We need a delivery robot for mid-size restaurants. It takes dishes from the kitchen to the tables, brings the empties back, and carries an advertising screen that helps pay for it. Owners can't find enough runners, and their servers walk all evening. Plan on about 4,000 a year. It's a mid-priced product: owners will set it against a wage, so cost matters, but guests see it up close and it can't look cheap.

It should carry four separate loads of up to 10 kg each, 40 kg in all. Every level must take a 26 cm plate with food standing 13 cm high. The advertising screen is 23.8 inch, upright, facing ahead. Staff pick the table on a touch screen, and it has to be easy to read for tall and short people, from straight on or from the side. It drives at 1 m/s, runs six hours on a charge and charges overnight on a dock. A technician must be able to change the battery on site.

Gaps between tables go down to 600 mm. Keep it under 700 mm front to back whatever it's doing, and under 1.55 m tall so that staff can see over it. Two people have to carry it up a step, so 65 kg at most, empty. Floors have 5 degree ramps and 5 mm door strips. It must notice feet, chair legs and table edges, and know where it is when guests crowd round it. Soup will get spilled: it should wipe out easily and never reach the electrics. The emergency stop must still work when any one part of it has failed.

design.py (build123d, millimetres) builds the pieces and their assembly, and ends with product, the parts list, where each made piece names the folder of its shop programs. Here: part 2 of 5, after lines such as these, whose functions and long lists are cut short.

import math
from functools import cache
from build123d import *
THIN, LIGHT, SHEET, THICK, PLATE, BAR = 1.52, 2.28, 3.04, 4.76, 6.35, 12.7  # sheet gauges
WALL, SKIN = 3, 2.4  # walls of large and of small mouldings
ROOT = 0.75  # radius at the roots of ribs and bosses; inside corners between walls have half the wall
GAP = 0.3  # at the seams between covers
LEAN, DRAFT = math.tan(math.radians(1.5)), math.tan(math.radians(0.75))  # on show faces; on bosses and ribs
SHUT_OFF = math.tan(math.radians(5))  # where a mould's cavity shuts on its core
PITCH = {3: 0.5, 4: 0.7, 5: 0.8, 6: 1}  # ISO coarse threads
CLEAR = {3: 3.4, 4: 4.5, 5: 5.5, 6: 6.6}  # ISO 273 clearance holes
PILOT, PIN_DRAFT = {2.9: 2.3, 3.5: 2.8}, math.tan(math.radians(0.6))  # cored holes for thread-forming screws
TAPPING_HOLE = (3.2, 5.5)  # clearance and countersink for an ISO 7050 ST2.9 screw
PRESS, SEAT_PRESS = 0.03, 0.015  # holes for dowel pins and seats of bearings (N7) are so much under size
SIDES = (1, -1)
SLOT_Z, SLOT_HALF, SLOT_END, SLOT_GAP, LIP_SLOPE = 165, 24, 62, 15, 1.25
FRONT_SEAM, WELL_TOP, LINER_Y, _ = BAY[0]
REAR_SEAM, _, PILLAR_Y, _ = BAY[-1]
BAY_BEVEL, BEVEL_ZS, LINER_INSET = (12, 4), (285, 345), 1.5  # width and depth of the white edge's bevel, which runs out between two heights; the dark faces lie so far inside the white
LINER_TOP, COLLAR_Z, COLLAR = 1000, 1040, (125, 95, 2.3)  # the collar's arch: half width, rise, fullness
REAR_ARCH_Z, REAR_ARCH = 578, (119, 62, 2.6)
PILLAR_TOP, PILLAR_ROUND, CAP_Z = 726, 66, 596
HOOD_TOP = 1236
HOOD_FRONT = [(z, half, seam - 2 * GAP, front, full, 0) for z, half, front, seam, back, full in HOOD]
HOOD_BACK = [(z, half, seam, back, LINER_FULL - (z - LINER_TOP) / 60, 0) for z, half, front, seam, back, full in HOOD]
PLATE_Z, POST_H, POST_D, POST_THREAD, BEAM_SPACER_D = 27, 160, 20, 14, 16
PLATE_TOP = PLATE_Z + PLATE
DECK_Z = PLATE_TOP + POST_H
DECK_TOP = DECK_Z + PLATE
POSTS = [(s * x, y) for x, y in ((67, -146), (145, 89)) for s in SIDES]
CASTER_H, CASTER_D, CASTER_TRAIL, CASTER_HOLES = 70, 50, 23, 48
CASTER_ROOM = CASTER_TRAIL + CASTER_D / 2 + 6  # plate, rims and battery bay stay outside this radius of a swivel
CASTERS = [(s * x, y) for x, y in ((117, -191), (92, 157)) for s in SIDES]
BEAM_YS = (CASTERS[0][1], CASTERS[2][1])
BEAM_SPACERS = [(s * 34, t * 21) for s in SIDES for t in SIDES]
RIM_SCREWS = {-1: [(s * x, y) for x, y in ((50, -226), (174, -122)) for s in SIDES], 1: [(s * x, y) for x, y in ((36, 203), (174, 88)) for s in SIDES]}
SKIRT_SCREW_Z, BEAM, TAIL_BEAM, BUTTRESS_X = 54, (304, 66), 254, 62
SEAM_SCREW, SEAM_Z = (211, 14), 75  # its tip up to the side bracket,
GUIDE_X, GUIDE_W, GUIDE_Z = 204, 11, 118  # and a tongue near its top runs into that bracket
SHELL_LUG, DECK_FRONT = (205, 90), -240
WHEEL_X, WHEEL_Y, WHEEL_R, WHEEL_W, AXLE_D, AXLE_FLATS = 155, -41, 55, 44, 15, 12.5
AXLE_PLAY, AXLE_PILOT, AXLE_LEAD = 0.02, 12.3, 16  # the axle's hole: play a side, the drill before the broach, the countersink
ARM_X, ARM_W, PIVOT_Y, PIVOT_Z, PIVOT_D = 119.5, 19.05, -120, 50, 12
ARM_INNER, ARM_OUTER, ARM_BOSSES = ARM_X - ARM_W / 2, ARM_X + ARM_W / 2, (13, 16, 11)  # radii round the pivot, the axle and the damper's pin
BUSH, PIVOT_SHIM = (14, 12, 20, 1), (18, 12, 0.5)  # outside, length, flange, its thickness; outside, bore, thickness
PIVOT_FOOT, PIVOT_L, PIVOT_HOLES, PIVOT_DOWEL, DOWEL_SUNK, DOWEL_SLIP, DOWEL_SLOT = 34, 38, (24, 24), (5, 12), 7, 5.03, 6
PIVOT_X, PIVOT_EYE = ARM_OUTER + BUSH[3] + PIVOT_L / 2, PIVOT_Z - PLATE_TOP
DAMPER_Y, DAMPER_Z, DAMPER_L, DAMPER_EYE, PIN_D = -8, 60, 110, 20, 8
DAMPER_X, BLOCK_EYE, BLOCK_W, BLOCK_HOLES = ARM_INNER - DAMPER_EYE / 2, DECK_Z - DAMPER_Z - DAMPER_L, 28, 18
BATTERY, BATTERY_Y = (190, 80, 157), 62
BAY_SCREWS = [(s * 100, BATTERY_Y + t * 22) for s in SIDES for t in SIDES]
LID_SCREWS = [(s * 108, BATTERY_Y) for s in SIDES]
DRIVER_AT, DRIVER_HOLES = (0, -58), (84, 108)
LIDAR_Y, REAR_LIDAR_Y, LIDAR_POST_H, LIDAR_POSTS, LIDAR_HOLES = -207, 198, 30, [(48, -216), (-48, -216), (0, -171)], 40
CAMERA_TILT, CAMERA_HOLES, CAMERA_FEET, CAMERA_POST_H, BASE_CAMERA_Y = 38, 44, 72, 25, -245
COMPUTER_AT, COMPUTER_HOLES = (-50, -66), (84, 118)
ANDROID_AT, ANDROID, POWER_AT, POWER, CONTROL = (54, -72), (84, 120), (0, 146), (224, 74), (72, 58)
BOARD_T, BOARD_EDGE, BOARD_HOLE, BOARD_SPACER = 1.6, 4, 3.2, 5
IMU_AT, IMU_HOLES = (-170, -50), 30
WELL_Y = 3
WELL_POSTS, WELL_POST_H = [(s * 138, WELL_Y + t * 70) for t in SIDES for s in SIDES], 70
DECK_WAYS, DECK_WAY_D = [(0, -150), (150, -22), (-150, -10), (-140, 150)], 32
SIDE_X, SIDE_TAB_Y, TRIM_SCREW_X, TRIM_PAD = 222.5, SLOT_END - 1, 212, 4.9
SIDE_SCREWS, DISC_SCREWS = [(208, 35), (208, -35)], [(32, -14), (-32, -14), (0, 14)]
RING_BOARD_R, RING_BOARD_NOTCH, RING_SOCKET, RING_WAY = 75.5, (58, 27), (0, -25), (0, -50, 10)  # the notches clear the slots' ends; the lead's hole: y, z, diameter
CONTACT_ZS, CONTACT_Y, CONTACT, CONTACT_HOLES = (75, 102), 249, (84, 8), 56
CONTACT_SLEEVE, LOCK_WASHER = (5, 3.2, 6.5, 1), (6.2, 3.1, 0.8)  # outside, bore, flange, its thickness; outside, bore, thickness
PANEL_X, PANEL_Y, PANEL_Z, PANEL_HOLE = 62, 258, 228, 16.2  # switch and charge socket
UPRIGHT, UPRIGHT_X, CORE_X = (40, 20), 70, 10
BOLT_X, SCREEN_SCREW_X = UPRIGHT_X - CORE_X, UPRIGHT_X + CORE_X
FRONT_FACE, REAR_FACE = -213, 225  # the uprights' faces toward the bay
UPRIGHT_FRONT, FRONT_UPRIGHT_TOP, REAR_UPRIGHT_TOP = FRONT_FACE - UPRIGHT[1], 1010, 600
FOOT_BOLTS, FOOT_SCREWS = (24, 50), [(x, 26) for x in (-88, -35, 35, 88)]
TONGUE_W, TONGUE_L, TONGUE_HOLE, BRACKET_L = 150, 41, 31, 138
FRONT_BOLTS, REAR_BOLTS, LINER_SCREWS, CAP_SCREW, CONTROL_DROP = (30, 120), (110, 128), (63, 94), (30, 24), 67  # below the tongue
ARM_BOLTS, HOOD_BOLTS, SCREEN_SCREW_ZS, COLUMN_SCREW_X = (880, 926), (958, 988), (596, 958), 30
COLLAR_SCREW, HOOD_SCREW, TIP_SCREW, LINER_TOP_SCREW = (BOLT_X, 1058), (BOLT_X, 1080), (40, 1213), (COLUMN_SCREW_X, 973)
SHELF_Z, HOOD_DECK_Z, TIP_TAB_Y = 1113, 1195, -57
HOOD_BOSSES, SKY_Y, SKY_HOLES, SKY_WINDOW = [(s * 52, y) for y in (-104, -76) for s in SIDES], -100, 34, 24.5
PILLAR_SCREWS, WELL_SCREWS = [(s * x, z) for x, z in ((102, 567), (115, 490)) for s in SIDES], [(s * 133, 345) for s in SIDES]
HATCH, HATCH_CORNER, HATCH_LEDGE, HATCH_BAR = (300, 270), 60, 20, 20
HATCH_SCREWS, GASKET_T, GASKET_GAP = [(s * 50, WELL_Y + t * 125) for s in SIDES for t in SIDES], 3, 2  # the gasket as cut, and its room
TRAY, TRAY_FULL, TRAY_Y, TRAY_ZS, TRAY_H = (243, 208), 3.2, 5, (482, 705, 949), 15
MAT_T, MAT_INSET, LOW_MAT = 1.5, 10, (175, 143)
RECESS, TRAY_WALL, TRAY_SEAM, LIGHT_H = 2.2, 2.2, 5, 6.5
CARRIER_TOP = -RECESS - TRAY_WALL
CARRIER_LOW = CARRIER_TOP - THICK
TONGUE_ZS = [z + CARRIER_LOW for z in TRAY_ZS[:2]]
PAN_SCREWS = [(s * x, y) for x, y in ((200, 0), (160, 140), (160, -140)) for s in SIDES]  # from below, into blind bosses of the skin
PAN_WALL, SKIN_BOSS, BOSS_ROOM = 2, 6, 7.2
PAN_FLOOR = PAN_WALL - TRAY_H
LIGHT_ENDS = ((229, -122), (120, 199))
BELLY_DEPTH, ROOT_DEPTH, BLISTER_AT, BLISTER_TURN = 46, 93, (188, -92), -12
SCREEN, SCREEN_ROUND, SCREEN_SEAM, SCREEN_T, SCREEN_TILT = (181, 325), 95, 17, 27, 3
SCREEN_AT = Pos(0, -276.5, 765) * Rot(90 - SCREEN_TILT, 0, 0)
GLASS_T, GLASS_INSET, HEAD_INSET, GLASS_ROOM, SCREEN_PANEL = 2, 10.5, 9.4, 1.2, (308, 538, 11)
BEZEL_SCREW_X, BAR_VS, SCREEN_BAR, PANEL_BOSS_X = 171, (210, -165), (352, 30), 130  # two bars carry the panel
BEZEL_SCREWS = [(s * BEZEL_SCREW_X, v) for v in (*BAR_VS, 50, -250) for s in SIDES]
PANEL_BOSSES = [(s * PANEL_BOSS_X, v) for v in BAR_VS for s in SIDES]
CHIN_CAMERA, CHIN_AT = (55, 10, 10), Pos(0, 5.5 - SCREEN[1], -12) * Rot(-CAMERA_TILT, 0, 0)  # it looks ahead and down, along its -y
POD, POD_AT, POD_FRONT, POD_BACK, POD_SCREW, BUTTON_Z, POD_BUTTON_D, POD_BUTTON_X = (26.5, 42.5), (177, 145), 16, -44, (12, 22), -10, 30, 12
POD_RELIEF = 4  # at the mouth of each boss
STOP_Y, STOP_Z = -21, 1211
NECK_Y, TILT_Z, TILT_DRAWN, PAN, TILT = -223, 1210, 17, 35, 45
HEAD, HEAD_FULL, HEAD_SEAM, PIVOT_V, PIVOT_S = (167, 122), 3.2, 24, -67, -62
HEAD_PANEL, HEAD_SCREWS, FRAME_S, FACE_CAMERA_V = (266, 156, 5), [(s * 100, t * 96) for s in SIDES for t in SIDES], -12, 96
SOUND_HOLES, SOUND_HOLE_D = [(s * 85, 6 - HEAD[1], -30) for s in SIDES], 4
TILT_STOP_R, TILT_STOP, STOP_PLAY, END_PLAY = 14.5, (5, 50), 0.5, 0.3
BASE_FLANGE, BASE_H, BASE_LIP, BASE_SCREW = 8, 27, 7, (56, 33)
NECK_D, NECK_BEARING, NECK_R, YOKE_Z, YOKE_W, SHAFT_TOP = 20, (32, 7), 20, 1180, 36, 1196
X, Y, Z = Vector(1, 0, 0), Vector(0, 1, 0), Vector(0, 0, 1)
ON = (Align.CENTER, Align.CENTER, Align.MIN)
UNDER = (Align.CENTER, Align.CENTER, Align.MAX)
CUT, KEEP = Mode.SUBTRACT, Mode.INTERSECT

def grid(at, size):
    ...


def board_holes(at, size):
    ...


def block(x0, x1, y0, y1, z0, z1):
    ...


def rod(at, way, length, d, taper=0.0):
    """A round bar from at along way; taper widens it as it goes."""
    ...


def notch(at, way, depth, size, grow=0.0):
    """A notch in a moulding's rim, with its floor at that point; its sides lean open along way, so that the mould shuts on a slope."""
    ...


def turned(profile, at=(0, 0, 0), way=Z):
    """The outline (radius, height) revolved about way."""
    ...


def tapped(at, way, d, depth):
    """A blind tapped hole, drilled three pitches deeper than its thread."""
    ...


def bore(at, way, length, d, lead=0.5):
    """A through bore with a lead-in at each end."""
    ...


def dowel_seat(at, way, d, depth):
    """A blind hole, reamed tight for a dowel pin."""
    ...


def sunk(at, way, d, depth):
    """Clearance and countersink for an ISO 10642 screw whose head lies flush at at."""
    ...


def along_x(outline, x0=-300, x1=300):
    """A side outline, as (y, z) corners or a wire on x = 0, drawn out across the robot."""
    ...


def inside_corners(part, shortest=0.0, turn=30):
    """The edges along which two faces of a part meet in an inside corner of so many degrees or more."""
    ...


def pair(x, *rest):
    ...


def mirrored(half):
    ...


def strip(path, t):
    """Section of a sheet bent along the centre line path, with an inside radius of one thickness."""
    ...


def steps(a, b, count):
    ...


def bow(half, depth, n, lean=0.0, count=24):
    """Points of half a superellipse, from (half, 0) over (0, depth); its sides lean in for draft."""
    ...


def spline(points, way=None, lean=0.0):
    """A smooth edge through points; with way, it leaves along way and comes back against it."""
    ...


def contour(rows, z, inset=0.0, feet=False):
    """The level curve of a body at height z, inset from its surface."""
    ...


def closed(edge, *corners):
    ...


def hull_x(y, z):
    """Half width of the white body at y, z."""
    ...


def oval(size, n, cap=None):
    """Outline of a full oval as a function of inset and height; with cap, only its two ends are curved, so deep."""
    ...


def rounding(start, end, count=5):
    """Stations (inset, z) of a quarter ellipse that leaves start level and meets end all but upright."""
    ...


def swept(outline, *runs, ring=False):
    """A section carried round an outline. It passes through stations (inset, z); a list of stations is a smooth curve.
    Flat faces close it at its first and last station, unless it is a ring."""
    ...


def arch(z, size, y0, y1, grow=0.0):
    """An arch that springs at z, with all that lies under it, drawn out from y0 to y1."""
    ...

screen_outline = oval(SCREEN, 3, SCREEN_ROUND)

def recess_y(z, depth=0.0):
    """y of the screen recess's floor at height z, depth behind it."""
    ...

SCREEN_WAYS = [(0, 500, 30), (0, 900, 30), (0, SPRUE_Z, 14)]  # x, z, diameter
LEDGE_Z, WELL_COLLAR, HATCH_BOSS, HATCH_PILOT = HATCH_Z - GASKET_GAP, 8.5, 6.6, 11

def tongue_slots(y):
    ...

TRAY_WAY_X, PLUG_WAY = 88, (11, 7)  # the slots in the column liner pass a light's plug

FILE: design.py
def pillar_outline(inset, depth):
    """Front view of the rear pillar, laid flat: it follows the white shell's edge and closes in an arch."""
    spring = PILLAR_TOP - PILLAR_ROUND
    side = [(hull_x(REAR_SEAM, z) - LINER_INSET - inset, z) for z in steps(WELL_TOP - 36, spring, 8)]
    crown = [(u, spring + v) for u, v in bow(side[-1][0], PILLAR_ROUND - inset, 2.4, 0.13, 16)[1:-1]]
    points = [Vector(x, z, depth) for x, z in side + crown + [(-x, z) for x, z in side[::-1]]]
    return closed(Edge.make_spline(points))


PILLAR_AT = Pos(0, REAR_SEAM, 0) * Rot(90, 0, 0)


def pillar_front(inset):
    return PILLAR_AT * swept(pillar_outline, rounding((20, REAR_SEAM - PILLAR_Y - inset), (inset, 0)), *[(inset - 0.1, -1)] * bool(inset))


def pillar_back(inset):
    return PILLAR_AT * swept(pillar_outline, rounding((50, inset - 15), (inset * 1.3, -GAP)), *[(inset * 1.3 - 0.1, 1)] * bool(inset))


PILLAR_BOLTS = [(s * BOLT_X, z - drop) for z, drop in zip(TONGUE_ZS, LINER_SCREWS[::-1]) for s in SIDES]


def make_pillar_liner():
    cups = [(x, z, REAR_FACE - THICK, 11, 4) for x, z in PILLAR_BOLTS] + [(x, z, PILLAR_Y + 4.5, 6.5, 3) for x, z in PILLAR_SCREWS]
    with BuildPart() as liner:
        add(pillar_front(0) - pillar_front(SKIN))
        add(block(-200, 200, 200, 250, 300, WELL_TOP + GAP), mode=CUT)
        add([rod((x, y, z), -Y, y - PILLAR_Y - 1.2, d + 3.6, LEAN) for x, z, y, d, _ in cups])
        add([rod((x, y - 2, z), -Y, 10, d, LEAN) for x, z, y, d, _ in cups], mode=CUT)
        add([rod((x, y, z), -Y, 3, CLEAR[m]) for x, z, y, _, m in cups] + tongue_slots(PILLAR_Y), mode=CUT)
        with BuildSketch(Plane.XZ.offset(-PILLAR_Y - 0.5)):  # panel lines between the trays
            for s in SIDES:
                Polygon((s * 108, 500), (s * 109, 500), (s * 82, 680), (s * 81, 680), align=None)
        extrude(amount=1, dir=-Y, mode=CUT)
    return liner.part


def make_pillar_cap():
    x, z = CAP_SCREW[0], TONGUE_ZS[1] - CAP_SCREW[1]
    with BuildPart() as cap:
        add(pillar_back(0) - pillar_back(SKIN))
        add([arch(REAR_ARCH_Z, REAR_ARCH, 200, 300, GAP), block(-200, 200, 200, 300, 300, CAP_Z)], mode=CUT)
        add([rod((s * x, REAR_FACE, z), Y, 14.3, 6.6, DRAFT) for s in SIDES])
        add([rod((s * x, REAR_FACE, z), Y, 12.5, PILOT[2.9], -PIN_DRAFT) for s in SIDES], mode=CUT)
    return cap.part


HOOD_TAIL, NECK_SLOPE = 1054, 38
HOOD_TOP_STATIONS, HOOD_UNDER_STATIONS = (HOOD_TAIL - 14, HOOD_TOP + 14, 15), (LINER_TOP - 18, HOOD_TOP + 6, 18)


def collar_seat(grow=GAP):
    return arch(COLLAR_Z, COLLAR, -300, -100, grow) & along_x([(-310, 900), (FRONT_SEAM + 3, 900), (FRONT_SEAM - 1.4, 1200), (-310, 1200)])


def hood_form(rows, inset, z0, z1, count):
    """A half of the hood, filled; an inset one is open at the seam."""
    past = Y * math.copysign(15, rows[0][2] - rows[0][3])
    edges = [contour(rows, z, inset) for z in steps(z0, z1, count)]
    return Solid.make_loft([closed(e, e @ 1 + past, e @ 0 + past) if inset else closed(e) for e in edges])


def hood_top_form(inset):
    return hood_form(HOOD_FRONT, inset, *HOOD_TOP_STATIONS) & block(-200, 200, -300, 0, HOOD_TAIL - 4 * inset, HOOD_TOP - inset)


def hood_under_form(inset):
    return hood_form(HOOD_BACK, inset, *HOOD_UNDER_STATIONS) - hood_lid(inset) - block(-200, 200, -300, 0, 900, LINER_TOP + GAP - 14 * bool(inset))


def make_hood_top():
    lip = Plane((0, NECK_Y, 1161.5), X, (0, -math.sin(math.radians(NECK_SLOPE)), math.cos(math.radians(NECK_SLOPE))))
    with BuildPart() as hood:
        add(hood_top_form(0))
        add(rod((0, NECK_Y, 1190), -Z, 60, 2 * NECK_R + 8, DRAFT).split(lip, Keep.BOTTOM))  # raised lip round the neck
        room = hood_top_form(SKIN)
        add(room.fillet(SKIN / 2, room.edges().group_by(Axis.Z)[-1].sort_by(SortBy.LENGTH)[-1:]), mode=CUT)
        add([rod((x, y, HOOD_DECK_Z + THICK), Z, HOOD_TOP - 1 - HOOD_DECK_Z - THICK, 7.5, DRAFT) for x, y in HOOD_BOSSES])
        fillet(inside_corners(hood.part, 20, 60), ROOT)
        add([turned([(0, 0), (2.2, 0), (2, 17), (PILOT[3.5] / 2, 18), (PILOT[3.5] / 2 - 0.15, 32), (0, 32)], (x, y, HOOD_DECK_Z + THICK)) for x, y in HOOD_BOSSES], mode=CUT)
        add([collar_seat(), rod((0, NECK_Y, 1120), Z, 80, 2 * NECK_R + 2, DRAFT), rod((0, NECK_Y, YOKE_Z - 5), Z, 20, 52), rod((0, SKY_Y, HOOD_TOP - 5), Z, 10, SKY_WINDOW)], mode=CUT)
    return hood.part


def hood_lid(depth):
    return along_x([(-90, HOOD_TOP + 1.2 - depth), (0, HOOD_TOP - 1.1 - depth), (0, 1300), (-90, 1300)])


def stop_pad(inset):
    return rod((0, STOP_Y - inset, STOP_Z), -Y, 24, 36 - 2 * inset, LEAN)


HOOD_CUPS = [(s * x, y, z) for (x, z), y in ((HOOD_SCREW, FRONT_FACE + THICK), (TIP_SCREW, TIP_TAB_Y)) for s in SIDES]


def tray_camera_window():
    return block(-11.3, 11.3, -70, -10, 1184.7, 1191.5)


def make_hood_under():
    with BuildPart() as hood:
        add(hood_under_form(0) - hood_under_form(SKIN))
        fillet(inside_corners(hood.part, 40), SKIN / 2)
        inside = hood_under_form(SKIN / 2)
        beyond = block(-100, 100, -44, 0, 1180, 1240) - inside
        add(stop_pad(0) & beyond)
        add([rod((x, y, z), Y, 45, 12.6, DRAFT) - (rod((x, z > 1150 and -44 or -200, z), Y, 60, 20) - inside) for x, y, z in HOOD_CUPS])
        add([rod((x, y + SKIN, z), Y, 50, 8.4, DRAFT) for x, y, z in HOOD_CUPS] + [stop_pad(SKIN), tray_camera_window()], mode=CUT)
        fillet(inside_corners(hood.part, 30), ROOT)
        add([rod(at, Y, 5, CLEAR[4]) for at in HOOD_CUPS] + [rod((0, STOP_Y, STOP_Z), -Y, 5, PANEL_HOLE)], mode=CUT)
    return hood.part


# ---------------------------------------------------------------- Trays; z = 0 is the top of the rim

tray_outline = oval(TRAY, TRAY_FULL)
TRAY_FIELD, TRAY_LABEL, TRAY_LABEL_X, FIELD_DEPTH = (24, 24), (35, 90), -170, 0.4


def make_tray_skin():
    """A closed dish: nothing passes through it, so a spill stays under the mat and is wiped out."""
    boss_end = PAN_FLOOR + 0.2  # short of the pan, so that the screws clamp the carrier
    with BuildPart() as skin:
        add(swept(tray_outline, (MAT_INSET - 0.5, -RECESS), (MAT_INSET - 2, 0), rounding((3.5, 0), (0, -TRAY_SEAM)), (TRAY_WALL, -TRAY_SEAM), (TRAY_WALL + 0.3, -RECESS),
                  (MAT_INSET - 3, -RECESS), (MAT_INSET - 1.5, CARRIER_TOP)))
        add([rod((x, y, boss_end), Z, CARRIER_TOP - boss_end, SKIN_BOSS, DRAFT) for x, y in PAN_SCREWS])
        add([rod((x, y, boss_end), Z, CARRIER_TOP - boss_end, PILOT[2.9], -PIN_DRAFT) for x, y in PAN_SCREWS], mode=CUT)
        with BuildSketch(Plane.XY.offset(-RECESS)):  # sunk fields in the middle and for a label
            RectangleRounded(*TRAY_FIELD, 4)
            with Locations((TRAY_LABEL_X, 0)):
                RectangleRounded(*TRAY_LABEL, 4)
        extrude(amount=-FIELD_DEPTH, mode=CUT)
    return skin.part


def light_plan(side, shorter, z):
    """The stretch of a tray's edge that is lit."""
    (x0, y0), (x1, y1) = LIGHT_ENDS
    corners = [(0.6 * x0, 0.6 * y0 + shorter), (1.3 * x0, 1.3 * y0 + shorter), (330, 300), (1.3 * x1 + shorter, 1.3 * y1), (0.6 * x1 + shorter, 0.6 * y1)]
    return Wire.make_polygon([(side * x, y, z) for x, y in corners])


def light_sector(side, shorter):
    return Solid.extrude(Face(light_plan(side, shorter, -20)), Z * 40)


def light_notches(grow=0.0):
    return [Solid.make_loft([light_plan(s, -grow - rise * SHUT_OFF, rise - TRAY_SEAM - LIGHT_H) for rise in (-grow, 2 * LIGHT_H)], ruled=True) for s in SIDES]


def lead_notches(grow=0.0):
    return [notch((x, y, -12.8), Z, 13, (20, 25), grow) for x, y in pair(TRAY_WAY_X + 10, -202.5)]


def make_light_guide():
    half, flange = LIGHT_H / 2 - 0.05, LIGHT_H / 2 + 1.1  # the flanges stand behind both skins
    with BuildPart() as guide:
        add(swept(tray_outline, (0, 0), (0.3, half), (2.9, half), (3, flange), (4.4, flange), (4.6, 0), (4.4, -flange), (3, -flange), (2.9, -half), (0.3, -half), ring=True))
        add(light_sector(1, GAP), mode=KEEP)
    return guide.part


def make_led_strip():
    with BuildPart() as leds:
        add(swept(tray_outline, (4.65, 2.5), (6.2, 2.5), (6.2, -2.5), (4.65, -2.5), ring=True))
        add(light_sector(1, 4), mode=KEEP)
    return leds.part


def tongue_notches():
    return [block(-TONGUE_W / 2 - 1, TONGUE_W / 2 + 1, y - TRAY_Y, s * 250, -20, 0) for y, s in ((FRONT_FACE + TONGUE_L + 1, -1), (REAR_FACE - TONGUE_L - 1, 1))]


def pan_body(inset):
    return swept(tray_outline, rounding((3.2 + inset / 2, inset - TRAY_H), (0.3 + inset, -TRAY_H + 3 + inset / 2), 3), (inset, -TRAY_SEAM + bool(inset)))


def boss_sockets():
    """Room for the skin's bosses in those of a pan or the belly."""
    return [rod((x, y, CARRIER_LOW), -Z, CARRIER_LOW - PAN_FLOOR, BOSS_ROOM, -DRAFT) for x, y in PAN_SCREWS]


def make_tray_pan():
    """Open at floor level round both tongues, so that it holds no water."""
    r, head = (d / 2 for d in TAPPING_HOLE)
    with BuildPart() as pan:
        add(pan_body(0) - pan_body(PAN_WALL))
        add(light_notches() + tongue_notches(), mode=CUT)
        add([rod((x, y, CARRIER_LOW), -Z, TRAY_H + CARRIER_LOW - 1, BOSS_ROOM + 3, LEAN) for x, y in PAN_SCREWS])
        add(boss_sockets() + [turned([(0, 0), (head, 0), (r, head - r), (r, PAN_WALL), (0, PAN_WALL)], (x, y, -TRAY_H)) for x, y in PAN_SCREWS], mode=CUT)
        add(lead_notches(), mode=CUT)
    return pan.part


def blister_at(side):
    return Pos(side * BLISTER_AT[0], BLISTER_AT[1], 0) * Rot(0, 0, BLISTER_TURN * side + 90 - 90 * side)


def belly_body(inset):
    """The top tray's underside: a bowl that thins toward the tip, the root at the column and a blister for each side camera."""
    top = -TRAY_SEAM + bool(inset)
    flanks = [(0.4, -13), (5, -18), (14, -26), (24, -36), (33, -44), (38, -50)]
    bowl = swept(tray_outline, (inset, top), [(u + inset * (1 + 0.4 * bool(k)), z) for k, (u, z) in enumerate(flanks)])
    keel = spline([Vector(0, y, z + inset) for y, z in ((-230, -BELLY_DEPTH), (-170, -BELLY_DEPTH), (-110, -45), (-50, -36), (10, -27), (70, -24), (130, -22), (190, -20), (250, -18))])
    bowl -= along_x(closed(keel, Vector(0, 250, -80), Vector(0, -230, -80)))
    bowl = bowl.fillet(1.5 * TRAY_WALL - inset, [edge for edge in bowl.edges() if edge.length > TRAY[0] and (edge @ 0.5).Z < -TRAY_SEAM - 1])
    sections = []
    for z, half, back in ((-14, 104, -128), (-30, 99, -146), (-46, 94, -166), (-62, 89, -182), (-78, 85, -189), (inset - ROOT_DEPTH, 82, -192)):
        front, thick = inset - TRAY[1] + 2.6 - z * DRAFT, inset * (1.4 if z > -60 else 1)
        sections.append(Pos(0, (front + back - thick) / 2, 0) * oval((half - inset, (back - thick - front) / 2), 5)(0, z))
    blister = swept(oval((27, 50), 3.5), (inset - 1.3, -19), rounding((inset + 13, inset - 49), (inset + 0.2, -34))[::-1])
    return bowl.fuse(Solid.make_loft(sections), *(blister_at(s) * blister for s in SIDES))


def camera_windows():
    return [blister_at(s) * Pos(18.5, 0, 0) * swept(oval((5, 29), 2, 4.9), (0, -60), (0.4, -36)) for s in SIDES]


BELLY_VENT, BELLY_VENT_D = (0, 70, -24), 8
BELLY_DRAIN, BELLY_DRAIN_D = (0, -198, -ROOT_DEPTH), 5  # in the root's floor, the lowest point


def make_tray_belly():
    with BuildPart() as belly:
        add(belly_body(0) - belly_body(TRAY_WALL))
        fillet(inside_corners(belly.part), TRAY_WALL / 2)
        add(light_notches() + camera_windows(), mode=CUT)
        middle = belly_body(TRAY_WALL / 2)
        add([rod((x, y, CARRIER_LOW), -Z, 45, 11, DRAFT) & middle for x, y in PAN_SCREWS])
        add(boss_sockets() + [rod((x, y, -TRAY_H), -Z, 50, 6.8, DRAFT) for x, y in PAN_SCREWS], mode=CUT)
        add([rod((x, y, -TRAY_H), Z, PAN_WALL, CLEAR[3]) for x, y in PAN_SCREWS] + belly_mouth(), mode=CUT)
        add([rod(Vector(at) - Z * 3, Z, 7, d) for at, d in ((BELLY_VENT, BELLY_VENT_D), (BELLY_DRAIN, BELLY_DRAIN_D))], mode=CUT)
    return belly.part


def belly_mouth(grow=0.0):
    """Slots in the root's hidden face, for the two arms and the leads."""
    return [notch((x, -206.5, z - TRAY_ZS[2]), Z, TRAY_ZS[2] - z, (width, 17), grow) for x, width, z in (*pair(BOLT_X, 14, ARM_BOLTS[0] - 11), (0, 20, ARM_BOLTS[1] - 14))]


def mat(size):
    """A silicone mat with a rim bead and four bands of herringbone ribs."""
    outline, band = oval(size, TRAY_FULL), size[0] / 2 - 6
    inside = lambda x, y: abs(x / (size[0] - 12)) ** TRAY_FULL + abs(y / (size[1] - 12)) ** TRAY_FULL < 1
    with BuildPart() as part:
        add(swept(outline, (0, 0), (0.2, MAT_T + 0.6), (2.5, MAT_T + 0.6), (3, MAT_T)))
        with BuildSketch(Plane.XY.offset(MAT_T)):
            for column in range(-2, 2):
                for row in range(-12, 13):
                    line = [(band * (column + t), 24 * row + band * 0.7 * (t - 0.5) * (-1) ** column) for t in steps(0.05, 0.95, 18)]
                    if len(line := [p for p in line if inside(*p)]) > 3:
                        (x0, y0), (x1, y1) = line[0], line[-1]
                        Polygon((x0, y0 - 2), (x1, y1 - 2), (x1, y1 + 2), (x0, y0 + 2), align=None)
        extrude(amount=0.6)
    return part.part


def make_tray_mat():
    return mat([v - MAT_INSET for v in TRAY])


def make_well_mat():
    return mat(LOW_MAT)


# ---------------------------------------------------------------- Screen

def make_bezel():
    with BuildPart() as bezel:
        add(swept(screen_outline, (GLASS_INSET, -GLASS_T), (GLASS_INSET - 0.1, 0), rounding((7.5, 0), (0.3, -7)), (0, -SCREEN_SEAM), (SKIN, -SCREEN_SEAM),
                  (SKIN + 0.4, -6), (4.6, -4.2), (16, -4.2), (16, -GLASS_T), ring=True))
        add([rod((x, y, -SCREEN_SEAM), Z, SCREEN_SEAM - 3.5, 6.4, DRAFT) for x, y in BEZEL_SCREWS])
        add([rod((x, y, -SCREEN_SEAM), Z, 12.5, PILOT[2.9], -PIN_DRAFT) for x, y in BEZEL_SCREWS], mode=CUT)
        add(chin(SKIN) & swept(screen_outline, (1.3, -SCREEN_SEAM), (1.6, -6), (5, -3)))
        add([chin(0), chin_window(), *(rod((s * BEZEL_SCREW_X, v, -SCREEN_SEAM), Z, THIN, 8) for v in BAR_VS for s in SIDES)], mode=CUT)
        for x in (-24, -8, 8, 24):  # wedges that aim the chin camera
            rib = Solid.make_loft([Wire.make_rect(w, 7 + w, Plane((x, 11.5 - SCREEN[1], z))) for w, z in ((1.8, -4), (1.5, -15))], ruled=True)
            add(rib - CHIN_AT * block(-30, 30, -20, 30, CHIN_CAMERA[2] / 2, -20))
    return bezel.part


def chin(grow):
    """The notch under the screen, which the chin camera looks down from."""
    corners = lambda z, up: Wire.make_polygon([(x, y, z) for x, y in mirrored([(52 + grow, -SCREEN[1] - 8), (38 + grow / 2, -SCREEN[1] + up + grow)])])
    return Solid.make_loft([corners(-30, 5.2), corners(2, 5.8)], ruled=True)


def chin_window(grow=0.0):
    return notch((0, 5 - SCREEN[1], -7), -Z, 11, (CHIN_CAMERA[0] + 1, 10), grow)

def button_notches(grow=0.0):
    """Ways for the pod buttons' leads."""
    return [notch((x, y, -SCREEN_SEAM - 5), Z, 6, (12, 8), grow) for x, y in pair(*POD_AT)]


def back_body(inset):
    return swept(screen_outline, rounding((10, inset - SCREEN_T), (inset, -SCREEN_SEAM - 0.2)), *[(inset - 0.1, 1 - SCREEN_SEAM)] * bool(inset))


def on_screen(x, y, z):
    return (SCREEN_AT.inverse() * Pos(x, y, z)).position


POD_SCREWS = [(s * (POD_AT[0] + POD_SCREW[0]), POD_AT[1] + t * POD_SCREW[1]) for s in SIDES for t in SIDES]
SCREEN_SCREWS = [(s * SCREEN_SCREW_X, recess_y(z, -3.6), z) for z in SCREEN_SCREW_ZS for s in SIDES]
BACK_SPRUE, BACK_SPRUE_D = (0, 0, -SCREEN_T), 12  # drilled out, so that no stub stands between screen and shell


def make_screen_back():
    rearward = on_screen(0, 1, 0) - on_screen(0, 0, 0)
    with BuildPart() as back:
        add(back_body(0) - back_body(SKIN))
        add([rod((x, y, -SCREEN_SEAM), -Z, SCREEN_T - SCREEN_SEAM - 1.4, 10.2, DRAFT) for x, y in BEZEL_SCREWS])
        for x, y in POD_SCREWS:  # ears for the pods
            add([block(math.copysign(179.6, x), x + math.copysign(4, x), y - 10, y + 10, -SCREEN_SEAM - 0.2, -SCREEN_SEAM - 2.6)])
        add([rod(on_screen(*at), rearward, 2.4, 11) for at in SCREEN_SCREWS])
        add([rod((x, y, -SCREEN_SEAM - 2.2), -Z, 12, 6.4, DRAFT) for x, y in BEZEL_SCREWS], mode=CUT)
        add([rod((x, y, -SCREEN_SEAM), -Z, 4, CLEAR[3]) for x, y in BEZEL_SCREWS + POD_SCREWS], mode=CUT)
        add([rod((p.X, p.Y, -20), -Z, 10, 5) for p in (on_screen(*at) for at in SCREEN_SCREWS)], mode=CUT)
        add([rod((x, on_screen(x, recess_y(z), z).Y, -20), -Z, 10, d) for x, z, d in SCREEN_WAYS], mode=CUT)
        add([*button_notches(), rod(BACK_SPRUE, Z, SKIN, BACK_SPRUE_D)], mode=CUT)
    return back.part


def make_screen_glass():
    with BuildPart() as glass:
        add(swept(screen_outline, (GLASS_INSET + GLASS_ROOM, 0), (GLASS_INSET + GLASS_ROOM, -GLASS_T)))
    return glass.part


def make_screen_panel():
    with BuildPart() as panel:
        with Locations((0, 0, -GLASS_T)):
            Box(*SCREEN_PANEL, align=UNDER)
        with Locations((0, 60, -GLASS_T - SCREEN_PANEL[2])):  # timing board and backlight driver
            Box(120, 70, 6, align=UNDER)
        add([rod((x, y, THIN - SCREEN_SEAM), Z, 4, 9) for x, y in PANEL_BOSSES])
        add([rod((x, y, THIN - SCREEN_SEAM), Z, 6, 4) for x, y in PANEL_BOSSES], mode=CUT)
    return panel.part


def make_screen_bar():
    """Screwed to the panel's back; its ends are clamped between bezel and screen back"""
    with BuildPart() as bar:
        with BuildSketch():
            RectangleRounded(*SCREEN_BAR, 3)
        extrude(amount=THIN)
        add(through(pair(BEZEL_SCREW_X, 0), CLEAR[3], THIN) + through(pair(PANEL_BOSS_X, 0), CLEAR[4], THIN), mode=CUT)
    return bar.part


pod_outline = oval(POD, 2.6)


def pod_front_body(inset):
    return swept(pod_outline, rounding((22, POD_FRONT - inset), (inset + 0.4, -10), 7), (inset, -SCREEN_T - bool(inset)))


def pod_back_body(inset):
    return swept(pod_outline, rounding((20, POD_BACK + inset), (inset, -SCREEN_T - 0.1), 6), *[(inset - 0.1, 1 - SCREEN_T)] * bool(inset))


def pod_notch(gap=GAP):
    """Room for the screen's edge."""
    edge = SCREEN[0] - POD_AT[0] + gap - 0.2
    corner = Edge.make_three_point_arc((edge, -70, gap - 6.3), (edge - 1.95, -70, gap - 1.85), (edge - 6.3, -70, gap))
    return Solid.extrude(Face(closed(corner, Vector(-60, -70, gap), Vector(-60, -70, -30), Vector(edge + 1.3, -70, -30))), Y * 140)


def make_pod_front():
    with BuildPart() as pod:
        add(pod_front_body(0) - pod_front_body(SKIN))
        add([rod((POD_SCREW[0], s * POD_SCREW[1], -SCREEN_SEAM - 0.2), Z, 40, 6.4, DRAFT) & pod_front_body(SKIN / 2) for s in SIDES])
        for start, depth, d in ((0, POD_RELIEF, 3.2), (POD_RELIEF - 0.1, 22, PILOT[2.9])):  # a stepped core pin
            add([rod((POD_SCREW[0], s * POD_SCREW[1], start - SCREEN_SEAM - 0.2), Z, depth, d, -PIN_DRAFT) for s in SIDES], mode=CUT)
        add([pod_notch(), rod((POD_BUTTON_X, 0, BUTTON_Z), X, 20, POD_BUTTON_D)], mode=CUT)
    return pod.part


def make_pod_back():
    ear = -SCREEN_SEAM - 2.6
    with BuildPart() as pod:
        add(pod_back_body(0) - pod_back_body(SKIN))
        for s in SIDES:
            at = Vector(POD_SCREW[0], s * POD_SCREW[1], ear)
            add(rod(at, -Z, 30, 9.6, DRAFT) & pod_back_body(SKIN / 2).fuse(rod(at + Z, -Z, 10, 12)))
            add([rod(at - Z * 2.2, -Z, 30, 6.2, DRAFT), rod(at, -Z, 3, CLEAR[3])], mode=CUT)
    return pod.part


# ---------------------------------------------------------------- Head

head_outline = oval(HEAD, HEAD_FULL)


def make_head_rim():
    with BuildPart() as rim:
        add(swept(head_outline, (HEAD_INSET, -GLASS_T), (HEAD_INSET - 0.1, 0), rounding((7, 0), (0.5, -7)), (0, -HEAD_SEAM), (SKIN, -HEAD_SEAM), (SKIN + 0.5, -6), (4.6, -4.2)))
        with BuildSketch():
            RectangleRounded(HEAD_PANEL[0] + 3, HEAD_PANEL[1] + 3, 2)
            with Locations((0, FACE_CAMERA_V)):
                RectangleRounded(26, 12, 2)
        extrude(amount=-6, mode=CUT)
        add([rod((x, y, FRAME_S), Z, -FRAME_S - 3.5, 6.6, DRAFT) for x, y in HEAD_SCREWS])
        add([rod((x, y, FRAME_S), Z, 12, PILOT[2.9], -PIN_DRAFT) for x, y in HEAD_SCREWS], mode=CUT)
    return rim.part


def head_back_body(inset):
    stations = [(0.8, -HEAD_SEAM - 0.2, 1, 0), (4, -36, 0.95, 0.35), (13, -47, 0.7, 0.75), (28, -58, 0.45, 0.9), (46, -65, 0.3, 0.96), (66, -70, 0.15, 1), (88, -73, 0.06, 1), (108, -74, 0, 1)]
    dome = swept(head_outline, [(u + inset * across, z + inset * up) for u, z, across, up in stations][::-1], *[(0.7 + inset, 1 - HEAD_SEAM)] * bool(inset))
    barrel = swept(oval((60, 31), 3.5), rounding((25, PIVOT_S - 30 + inset), (inset + 0.6, PIVOT_S - 3), 6), (inset, -44))
    return dome + Pos(0, PIVOT_V, 0) * barrel


def neck_slot():
    return along_x([(-135, -20), (-135, -100), (PIVOT_V + 3, -100), (PIVOT_V + 2, -20)], -NECK_R - 1.5, NECK_R + 1.5)


def head_back_moulding():
    floor = FRAME_S - SHEET
    with BuildPart() as back:
        add(head_back_body(0) - head_back_body(SKIN))
        fillet(inside_corners(back.part), SKIN / 2)
        middle = head_back_body(SKIN / 2)
        add([rod((x, y, floor), -Z, 50, 10.4, DRAFT) - (rod((x, y, -30), -Z, 50, 16) - middle) for x, y in HEAD_SCREWS])
        fillet(inside_corners(back.part), ROOT)
        add([rod((x, y, floor - 2.2), -Z, 60, 6.4, DRAFT) for x, y in HEAD_SCREWS] + [neck_slot()], mode=CUT)
        add([rod((x, y, floor), -Z, 3, CLEAR[3]) for x, y in HEAD_SCREWS], mode=CUT)
    return back.part


def make_head_back():
    with BuildPart() as back:
        add(head_back_moulding())
        add([rod(Vector(at) - Y * 8, Y, 20, SOUND_HOLE_D) for at in SOUND_HOLES], mode=CUT)
    return back.part


def make_head_glass():
    with BuildPart() as glass:
        add(swept(head_outline, (HEAD_INSET + GLASS_ROOM, 0), (HEAD_INSET + GLASS_ROOM, -GLASS_T)))
        with Locations((0, FACE_CAMERA_V)):
            Hole(4)
    return glass.part


def make_head_panel():
    with BuildPart() as panel:
        with Locations((0, 0, -GLASS_T)):
            Box(*HEAD_PANEL, align=UNDER)
    return panel.part


def make_neck_cover():
    low = SHELF_Z + BASE_H + 1 - YOKE_Z
    with BuildPart() as cover:
        add(turned([(NECK_D / 2 + 0.1, 0), (NECK_R - 1.5, 0), (NECK_R - 0.5, -1), (NECK_R, low), (NECK_R - 2, low), (NECK_R - 2.6, -SKIN), (NECK_D / 2 + 0.1, -SKIN)]))
        fillet(inside_corners(cover.part), SKIN / 2)
        add(block(-5, 5, NECK_D / 2 - 1.4, NECK_D / 2 + 1, -SKIN, 0))  # keys it to the shaft's flat
    return cover.part


# ---------------------------------------------------------------- Chassis

def rounded(corners, radius):
    face = Face(Wire.make_polygon(corners))
    return face.fillet_2d(radius, face.vertices())


def through(points, d, t):
    return [rod((x, y, 0), Z, t, d) for x, y in points]


BLOCK_PLACES = [(s * ARM_X, DAMPER_Y + t * BLOCK_HOLES / 2) for s in SIDES for t in SIDES]
PIVOT_PLACES = [p for s in SIDES for p in grid((s * PIVOT_X, PIVOT_Y), PIVOT_HOLES[::-1])]
DOWEL_PLACES = [(s * PIVOT_X, PIVOT_Y + t * PIVOT_HOLES[0] / 2) for s in SIDES for t in SIDES]
DOWEL_HOLES, DOWEL_SLOTS = DOWEL_PLACES[::2], DOWEL_PLACES[1::2]
SPACER_PLACES = [(x, beam_y + y) for beam_y in BEAM_YS for x, y in BEAM_SPACERS]


def make_chassis_plate():
    with BuildPart() as plate:
        with BuildSketch() as outline:
            Polygon(*mirrored([(66, -235), (66, -200), (140, -146), (170, -146), (181, -132), (181, -100), (94, -100), (94, 20), (186, 20), (184, 100), (115, 112), (50, 170), (50, 212)]), align=None)
            with Locations(*CASTERS):
                Circle(CASTER_ROOM, mode=CUT)
            fillet(outline.vertices(), 6)
            with Locations(*[(s * 68, y) for s in SIDES for y in (-76, -52, -28, -4)]):  # air inlets
                SlotOverall(26, 8, mode=CUT)
            with Locations(*DOWEL_SLOTS):  # one dowel places a pivot block; the other, in a slot that points at the first, only sets its toe
                SlotOverall(DOWEL_SLOT, DOWEL_SLIP, rotation=90, mode=CUT)
        extrude(amount=PLATE)
        add(through(POSTS, CLEAR[6], PLATE) + through(PIVOT_PLACES, CLEAR[5], PLATE) + through(DOWEL_HOLES, DOWEL_SLIP, PLATE) + through(SPACER_PLACES, 6, PLATE)
            + through(RIM_SCREWS[-1] + RIM_SCREWS[1] + BAY_SCREWS + grid(DRIVER_AT, DRIVER_HOLES), 4, PLATE), mode=CUT)
    return plate.part


FOOT_PLACES = [(x, face + s * y) for face, s in ((FRONT_FACE, 1), (REAR_FACE, -1)) for x, y in FOOT_SCREWS]
UPRIGHTS = [(UPRIGHT_X, FRONT_FACE - UPRIGHT[1] / 2), (-UPRIGHT_X, FRONT_FACE - UPRIGHT[1] / 2), (0, REAR_FACE + UPRIGHT[1] / 2)]
CORE_PLACES = [(x + s * CORE_X, y) for x, y in UPRIGHTS for s in SIDES]
SIDE_PLACES = [(s * x, y) for s in SIDES for x, y in SIDE_SCREWS]
IMU_PLACES, LUG_PLACES = [(IMU_AT[0], IMU_AT[1] + s * IMU_HOLES / 2) for s in SIDES], [(s * SHELL_LUG[0], t * SHELL_LUG[1]) for t in (-1, 1) for s in SIDES]
POWER_HOLES, DRIVE_FUSE = board_holes((0, 0), POWER) + [(-4, s * (POWER[1] / 2 - BOARD_EDGE)) for s in SIDES], (50, -18)
BOARD_PLACES = board_holes(ANDROID_AT, ANDROID) + [(POWER_AT[0] + x, POWER_AT[1] + y) for x, y in POWER_HOLES]


def make_deck():
    with BuildPart() as deck:
        with BuildSketch():
            add(rounded(mirrored([(108, DECK_FRONT), (193, -150), (193, -100), (214, -100), (221, -60), (221, 60), (214, 100), (193, 100), (193, 168), (136, 226), (40, 247)]), 8))
            with Locations((0, BATTERY_Y)):
                RectangleRounded(BATTERY[0] + 6, BATTERY[1] + 6, 3, mode=CUT)
        extrude(amount=PLATE)
        add(through(DECK_WAYS, DECK_WAY_D, PLATE), mode=CUT)
        add(through(POSTS + CORE_PLACES, CLEAR[6], PLATE) + through(BLOCK_PLACES, CLEAR[5], PLATE) + through(SIDE_PLACES, CLEAR[3], PLATE), mode=CUT)
        add(through(FOOT_PLACES, 5, PLATE) + through(WELL_POSTS + LID_SCREWS + grid(COMPUTER_AT, COMPUTER_HOLES), 4, PLATE) + through(BOARD_PLACES + IMU_PLACES + LUG_PLACES, 3, PLATE), mode=CUT)
    return deck.part


def make_post():
    with BuildPart() as post:
        Cylinder(POST_D / 2, POST_H, align=ON)
        chamfer(post.edges().filter_by(GeomType.CIRCLE), 0.5)
        add([tapped((0, 0, 0), Z, 6, POST_THREAD), tapped((0, 0, POST_H), -Z, 6, POST_THREAD)], mode=CUT)
    return post.part


def make_beam_spacer():
    with BuildPart() as spacer:
        Cylinder(BEAM_SPACER_D / 2, CASTER_H - PLATE_TOP, align=ON)
        chamfer(spacer.edges().filter_by(GeomType.CIRCLE), 0.5)
        Hole(CLEAR[6] / 2)
    return spacer.part


def caster_holes(x):
    return through(grid((x, 0), (CASTER_HOLES,) * 2), 6, PLATE)


def make_caster_beam():
    with BuildPart() as beam:
        with BuildSketch():
            RectangleRounded(*BEAM, 10)
        extrude(amount=PLATE)
        add([hole for x, _ in CASTERS[:2] for hole in caster_holes(x)] + through(BEAM_SPACERS, CLEAR[6], PLATE) + through([(x, y - BEAM_YS[0]) for x, y in LIDAR_POSTS], 4, PLATE), mode=CUT)
    return beam.part


REAR_LIDAR_PLACES = grid((0, REAR_LIDAR_Y), (LIDAR_HOLES,) * 2)


def make_tail_plate():
    """Carries the rear casters and the rear lidar, and backs the rear skirt against the dock."""
    half = BEAM[1] / 2
    with BuildPart() as plate:
        with BuildSketch():
            add(rounded(mirrored([(TAIL_BEAM / 2, -half), (TAIL_BEAM / 2, half), (26, half), (26, REAR_LIDAR_Y + 26 - BEAM_YS[1])]), 6))
        extrude(amount=PLATE)
        add([hole for x, _ in CASTERS[2:] for hole in caster_holes(x)] + through(BEAM_SPACERS, CLEAR[6], PLATE)
            + through([(x, y - BEAM_YS[1]) for x, y in REAR_LIDAR_PLACES], CLEAR[3], PLATE), mode=CUT)
    return plate.part


def make_pin_block():
    """Carries a damper's top; z is the pin's axis, and the foot lies at -y."""
    with BuildPart() as part:
        with BuildSketch():
            Circle(BLOCK_W / 2)
            Rectangle(BLOCK_W, BLOCK_EYE, align=(Align.CENTER, Align.MAX))
        extrude(amount=ARM_W / 2, both=True)
        add([bore((0, 0, -ARM_W / 2), Z, ARM_W, PIN_D), *(tapped((s * BLOCK_HOLES / 2, -BLOCK_EYE, 0), Y, 5, 12.5) for s in SIDES)], mode=CUT)
    return part.part


def pivot_block_outline():
    with BuildSketch() as outline:
        Polygon(*mirrored([(PIVOT_FOOT / 2, -PIVOT_EYE), (PIVOT_FOOT / 2, BUSH[0] - 1)]), align=None)
        fillet(outline.vertices().group_by(Axis.Y)[-1], 12)
    return outline.sketch


def make_pivot_block():
    """Both bushes of an arm's pivot sit in its one bore, and two dowels set the wheel's toe; z is the pivot's axis, and the foot lies at -y."""
    with BuildPart() as part:
        extrude(pivot_block_outline(), amount=PIVOT_L / 2, both=True)
        add([bore((0, 0, -PIVOT_L / 2), Z, PIVOT_L, BUSH[0]), *(tapped((x, -PIVOT_EYE, z), Y, 5, 12.5) for x, z in grid((0, 0), PIVOT_HOLES)),
             *(dowel_seat((s * PIVOT_HOLES[0] / 2, -PIVOT_EYE, 0), Y, PIVOT_DOWEL[0], DOWEL_SUNK) for s in SIDES)], mode=CUT)
    return part.part


# On a swing arm, x runs rearward from the pivot and y upward
ARM_AXLE, ARM_EYE = (WHEEL_Y - PIVOT_Y, WHEEL_R - PIVOT_Z), (DAMPER_Y - PIVOT_Y, DAMPER_Z - PIVOT_Z)
ARM_BORES = [((0, 0), PIVOT_D), (ARM_EYE, PIN_D)]


def arm_outline():
    """Three round bosses, joined by their tangents."""
    bosses = [(Vector(at), r) for at, r in zip(((0, 0), ARM_AXLE, ARM_EYE), ARM_BOSSES)]
    with BuildSketch() as outline:
        for at, r in bosses:
            with Locations(at):
                Circle(r)
        for (a, p), (b, q) in zip(bosses, bosses[1:]):
            right, left = ((b - a).normalized().rotate(Axis.Z, -s * math.degrees(math.acos((p - q) / (b - a).length))) for s in SIDES)
            Polygon(a + right * p, b + right * q, b + left * q, a + left * p, align=None)
    return outline.sketch


def axle_section(play):
    """The hub motor's axle, with its two flats."""
    return (Face(Wire.make_circle(AXLE_D / 2 + play)) & Face.make_rect(2 * AXLE_D, AXLE_FLATS + 2 * play)).face()


def make_swing_arm():
    with BuildPart() as arm:
        extrude(arm_outline(), amount=ARM_W / 2, both=True)
        extrude(Pos(*ARM_AXLE) * axle_section(AXLE_PLAY), amount=ARM_W, both=True, mode=CUT)
        add([bore((*ARM_AXLE, -ARM_W / 2), Z, ARM_W, AXLE_PILOT, (AXLE_LEAD - AXLE_PILOT) / 2), *(bore((*at, -ARM_W / 2), Z, ARM_W, d) for at, d in ARM_BORES)], mode=CUT)
    return arm.part


E_CLIPS = {PIN_D: (6, 12, 0.7), PIVOT_D: (9, 18.5, 1.1)}  # DIN 6799 by the pin's diameter: groove, outside, thickness


def pin_profile(grip, head=12, d=PIN_D):
    """A headed pin with a groove for its clip; z = 0 is under the head."""
    r, groove, wide = d / 2 - 0.015, E_CLIPS[d][0] / 2, E_CLIPS[d][2] + 0.1
    end = grip + wide + 2.2
    return [(0, -2.4), (head / 2 - 0.4, -2.4), (head / 2, -2), (head / 2, 0), (r, 0), (r, grip), (groove, grip), (groove, grip + wide), (r, grip + wide), (r, end - 0.6), (r - 0.6, end), (0, end)]


PIVOT_GRIP, DAMPER_GRIP = ARM_W + PIVOT_L + 2 * BUSH[3] + PIVOT_SHIM[2] + END_PLAY, ARM_W + DAMPER_EYE + 0.5
PIVOT_PROFILE, PIVOT_SEAT = pin_profile(PIVOT_GRIP, 17, PIVOT_D), (PIVOT_D + PRESS, ARM_W - 1)  # the seat that is pressed into the arm: diameter, length


def make_pivot_pin():
    with BuildPart() as pin:
        add(turned(PIVOT_PROFILE))
        Cylinder(PIVOT_SEAT[0] / 2, PIVOT_SEAT[1], align=ON)
    return pin.part


def make_damper_pin():
    with BuildPart() as pin:
        add(turned(pin_profile(DAMPER_GRIP)))
    return pin.part


def make_battery_bay():
    x, y = (v / 2 + THIN * 1.5 for v in BATTERY[:2])
    with BuildPart() as bay:
        with BuildSketch(Plane.YZ):
            add(strip([(-y, 60), (-y, THIN / 2), (y, THIN / 2), (y, 60)], THIN))
        extrude(amount=BAY_SCREWS[0][0] + 5, both=True)
        add([block(s * (x - 3 * THIN), s * 120, -15.5, 15.5, 0, THIN) for s in SIDES], mode=CUT)
        with BuildSketch(Plane.XZ):  # end stops
            add(strip([(-x, 40), (-x, THIN / 2), (x, THIN / 2), (x, 40)], THIN))
        extrude(amount=14, both=True)
        add(through([(x, y - BATTERY_Y) for x, y in BAY_SCREWS], CLEAR[4], THIN), mode=CUT)
    return bay.part


def make_battery_lid():
    with BuildPart() as lid:
        with BuildSketch():
            RectangleRounded(230, 44, 5)
        extrude(amount=LIGHT)
        add(through([(x, 0) for x, _ in LID_SCREWS], CLEAR[4], LIGHT), mode=CUT)
    return lid.part


def make_well_hatch():
    """Floor of the lowest level: it carries the load onto the four standoffs, and comes off for the battery and the boards."""
    r, head = (d / 2 for d in TAPPING_HOLE)
    with BuildPart() as hatch:
        with BuildSketch():
            RectangleRounded(*HATCH, HATCH_CORNER)
        extrude(amount=SHEET)
        add([sunk((x, y - WELL_Y, SHEET), -Z, 4, SHEET) for x, y in WELL_POSTS]
            + [turned([(0, 0), (head, 0), (r, head - r), (r, SHEET), (0, SHEET)], (x, y - WELL_Y, SHEET), -Z) for x, y in HATCH_SCREWS], mode=CUT)
    return hatch.part


GASKET_INSETS = (1, HATCH_LEDGE)
GASKET_HOLES = [(x, y - WELL_Y, d + 0.5) for places, d in ((WELL_POSTS, WELL_COLLAR), (HATCH_SCREWS, HATCH_BOSS)) for x, y in places]


def make_hatch_gasket():
    """Closed-cell foam on the hatch's underside, which keeps spills from the electrics; every screw passes through it."""
    with BuildPart() as gasket:
        with BuildSketch():
            for inset, mode in zip(GASKET_INSETS, (Mode.ADD, CUT)):
                RectangleRounded(HATCH[0] - 2 * inset, HATCH[1] - 2 * inset, HATCH_CORNER - inset, mode=mode)
        extrude(amount=GASKET_T)
        add([rod((x, y, 0), Z, GASKET_T, d) for x, y, d in GASKET_HOLES], mode=CUT)
    return gasket.part


LIDAR_PLACES = grid((0, LIDAR_Y), (LIDAR_HOLES,) * 2)


def make_lidar_plate():
    with BuildPart() as plate:
        with BuildSketch():
            add(rounded(mirrored([(46, -255), (58, -225), (58, -205), (30, -162)]), 6))
        extrude(amount=SHEET)
        add(through(LIDAR_POSTS, CLEAR[4], SHEET) + through(LIDAR_PLACES, CLEAR[3], SHEET) + through([(s * CAMERA_FEET / 2, BASE_CAMERA_Y) for s in SIDES], 3, SHEET), mode=CUT)
    return plate.part


CAMERA_KNEE = Pos(0, -9, THIN / 2) * Rot(CAMERA_TILT, 0, 0)
CAMERA_SEAT = CAMERA_KNEE * Pos(0, -7.6, THIN / 2)


def make_camera_bracket():
    knee, tip = CAMERA_KNEE.position, (CAMERA_KNEE * Pos(0, -14, 0)).position
    with BuildPart() as bracket:
        with BuildSketch(Plane.YZ):
            add(strip([(tip.Y, tip.Z), (knee.Y, knee.Z), (6, knee.Z)], THIN))
        extrude(amount=CAMERA_FEET / 2 + 5, both=True)
        add([rod((s * CAMERA_FEET / 2, 0, 0), Z, THIN, CLEAR[3]) for s in SIDES] + [CAMERA_SEAT * rod((s * CAMERA_HOLES / 2, 0, 0), -Z, THIN, CLEAR[3]) for s in SIDES], mode=CUT)
    return bracket.part


def make_side_bracket():
    """Hangs under the deck, and carries a ring light, the ends of the slot trims and the tips of both skirts."""
    x, y, top, low = SIDE_X - SHEET / 2, SIDE_TAB_Y - SHEET / 2, DECK_Z - SHEET / 2, SEAM_Z + SHEET / 2
    with BuildPart() as bracket:
        with BuildSketch(Plane.XY.offset(GUIDE_Z - 8)):
            add(strip([(193, -y), (x, -y), (x, y), (193, y)], SHEET))
        extrude(amount=SLOT_Z - GUIDE_Z + 26)
        for z, half in ((top, 48), (low, SEAM_SCREW[1] + 9)):
            with BuildSketch(Plane.XZ):
                add(strip([(x, SLOT_Z), (x, z), (200, z)], SHEET))
            extrude(amount=half, both=True)
        add([rod((TRIM_SCREW_X, -70, SLOT_Z), Y, 140, 3), block(GUIDE_X - GUIDE_W / 2 - 0.3, GUIDE_X + GUIDE_W / 2 + 0.3, -70, 70, GUIDE_Z - 1.6, GUIDE_Z + 1.6),
             rod((SIDE_X, RING_WAY[0], SLOT_Z + RING_WAY[1]), -X, SHEET, RING_WAY[2]), *(rod((u, v, DECK_Z), -Z, SHEET, 3) for u, v in SIDE_SCREWS),
             *(rod((SEAM_SCREW[0], s * SEAM_SCREW[1], SEAM_Z), Z, SHEET, 3) for s in SIDES), *(rod((SIDE_X, v, SLOT_Z + w), -X, SHEET, CLEAR[3]) for v, w in DISC_SCREWS)], mode=CUT)
    return bracket.part


def make_charge_contact():
    with BuildPart() as contact:
        with BuildSketch():
            RectangleRounded(*CONTACT, 2)
        extrude(amount=THICK)
        add(through([(s * CONTACT_HOLES / 2, 0) for s in SIDES], 3, THICK), mode=CUT)
    return contact.part


def make_contact_sleeve():
    """Passes through the skirt, so that a contact's screw clamps metal on metal and the current runs in brass; z = 0 lies on the contact."""
    d, hole, flange, t = CONTACT_SLEEVE
    with BuildPart() as part:
        add(turned([(hole / 2, 0), (d / 2, 0), (d / 2, WALL), (flange / 2, WALL), (flange / 2, WALL + t), (hole / 2, WALL + t)]))
    return part.part


# ---------------------------------------------------------------- Frame

UPRIGHT_FLANGE, UPRIGHT_WEB = 3.5, 8


def upright_section():
    """Two flanges on two webs; every bolt clamps through a web, and each web has a screw port."""
    w, h = UPRIGHT
    with BuildSketch() as section:
        RectangleRounded(w, h, 1.5)
        with GridLocations(2 * CORE_X, 0, 3, 1):
            RectangleRounded(2 * CORE_X - UPRIGHT_WEB, h - 2 * UPRIGHT_FLANGE, 1.5, mode=CUT)
        with GridLocations(2 * CORE_X, 0, 2, 1):
            Circle(5)
            Circle((6 - PITCH[6]) / 2, mode=CUT)
    return section.sketch


def upright(top, holes, threads=()):
    with BuildPart() as part:
        extrude(upright_section(), amount=top - DECK_TOP)
        add([rod((s * CORE_X, 0, 0), Z, 13, 6) for s in SIDES] + [rod((x, -15, z - DECK_TOP), Y, 30, CLEAR[d]) for x, z, d in holes], mode=CUT)
        for x, z in threads:  # tapped from both faces, so that one upright serves left and right
            add(rod((x, -15, z - DECK_TOP), Y, 30, 4), mode=CUT)
    return part.part


FOOT_BOLT_ZS = [DECK_TOP + z for z in FOOT_BOLTS]
FRONT_BOLT_ZS = FOOT_BOLT_ZS + [z - drop for z in TONGUE_ZS for drop in FRONT_BOLTS] + list(HOOD_BOLTS)
REAR_BOLT_ZS = FOOT_BOLT_ZS + [z - drop for z in TONGUE_ZS for drop in REAR_BOLTS]
FRONT_UPRIGHT_HOLES = [(-CORE_X, z, 4) for z in FRONT_BOLT_ZS] + [(-CORE_X, z, 5) for z in ARM_BOLTS]
FRONT_UPRIGHT_THREADS = [(CORE_X, z) for z in SCREEN_SCREW_ZS]
REAR_UPRIGHT_HOLES = [(s * CORE_X, z, 4) for z in REAR_BOLT_ZS for s in SIDES]


def make_front_upright():
    return upright(FRONT_UPRIGHT_TOP, FRONT_UPRIGHT_HOLES, FRONT_UPRIGHT_THREADS)


def make_rear_upright():
    return upright(REAR_UPRIGHT_TOP, REAR_UPRIGHT_HOLES)


def across(points, d, y=0):
    """Holes through an upright leg of sheet whose outer face lies at y, for each (x, z) and its mirror image."""
    return [rod((s * x, y, z), Y, THICK, d) for x, z in points for s in SIDES]


def make_foot_bracket():
    with BuildPart() as bracket:
        with BuildSketch(Plane.YZ):
            add(strip([(THICK / 2, 62), (THICK / 2, THICK / 2), (40, THICK / 2)], THICK))
        extrude(amount=100, both=True)
        add(across([(x, z) for x in (BOLT_X, CORE_X) for z in FOOT_BOLTS], 4) + through(FOOT_SCREWS, CLEAR[5], THICK), mode=CUT)
    return bracket.part


def make_tray_bracket():
    """One bracket serves both ends of both middle trays."""
    with BuildPart() as bracket:
        with BuildSketch(Plane.YZ):
            add(strip([(THICK / 2, -BRACKET_L), (THICK / 2, -THICK / 2), (TONGUE_L, -THICK / 2)], THICK))
        extrude(amount=TONGUE_W / 2, both=True)
        add(across([(BOLT_X, -drop) for drop in FRONT_BOLTS] + [(CORE_X, -drop) for drop in REAR_BOLTS], 4)
            + across([(BOLT_X, -drop) for drop in LINER_SCREWS] + [(COLUMN_SCREW_X, -LINER_SCREWS[0])], 4)
            + across([(CAP_SCREW[0], -CAP_SCREW[1])], CLEAR[3]) + across(board_holes((0, -CONTROL_DROP), CONTROL)[:2], 3)
            + [rod((s * BOLT_X, TONGUE_HOLE, 0), -Z, THICK, 4) for s in SIDES], mode=CUT)
    return bracket.part


def make_hood_bracket():
    t = THICK / 2
    knee, crest = Vector(-170, SHELF_Z - t), Vector(-120, HOOD_DECK_Z + t)
    slope = (crest - knee).normalized()
    edge, normal = knee + slope * 24, Z.cross(slope) * 10
    with BuildPart() as bracket:
        with BuildSketch(Plane.YZ):
            add(strip([(FRONT_FACE + t, HOOD_BOLTS[0] - 13), (FRONT_FACE + t, SHELF_Z - t), tuple(knee), tuple(crest), (TIP_TAB_Y - t, HOOD_DECK_Z + t), (TIP_TAB_Y - t, TIP_SCREW[1] + 9)], THICK))
        extrude(amount=72, both=True)
        add(along_x([(-220, 1080), (-160, 1080), tuple(edge - normal)[:2], tuple(edge + normal)[:2], (-220, 1130)], -42, 42), mode=CUT)  # room for the pan drive
        add(block(-23, 23, -220, -200, 900, 1090), mode=CUT)  # parts the two legs; the pan gear comes up between them
        add(block(-14, 14, -71, -40, HOOD_DECK_Z - 1, HOOD_TOP), mode=CUT)  # room for the stop button
        add(across([(BOLT_X, z) for z in HOOD_BOLTS] + [COLLAR_SCREW, HOOD_SCREW, LINER_TOP_SCREW], 4, FRONT_FACE) + across([TIP_SCREW], 4, TIP_TAB_Y - THICK)
            + [rod((s * BASE_SCREW[0], NECK_Y + BASE_SCREW[1], SHELF_Z), -Z, THICK, 4) for s in SIDES] + [rod((x, y, HOOD_DECK_Z), Z, THICK, 3.9) for x, y in HOOD_BOSSES]
            + [rod((x, y, HOOD_DECK_Z), Z, THICK, CLEAR[3]) for x, y in SKY_PLACES + TRAY_CAMERA_PLACES], mode=CUT)
    return bracket.part

SKY_PLACES, TRAY_CAMERA_PLACES = [(s * SKY_HOLES / 2, SKY_Y) for s in SIDES], [(s * 7, -76) for s in SIDES]
SIDE_CAMERAS = [blister_at(s) * Pos(-4.1, 0, CARRIER_LOW - CAMERA_POST_H) * Rot(0, 0, 90) * Rot(0, 180, 0) for s in SIDES]
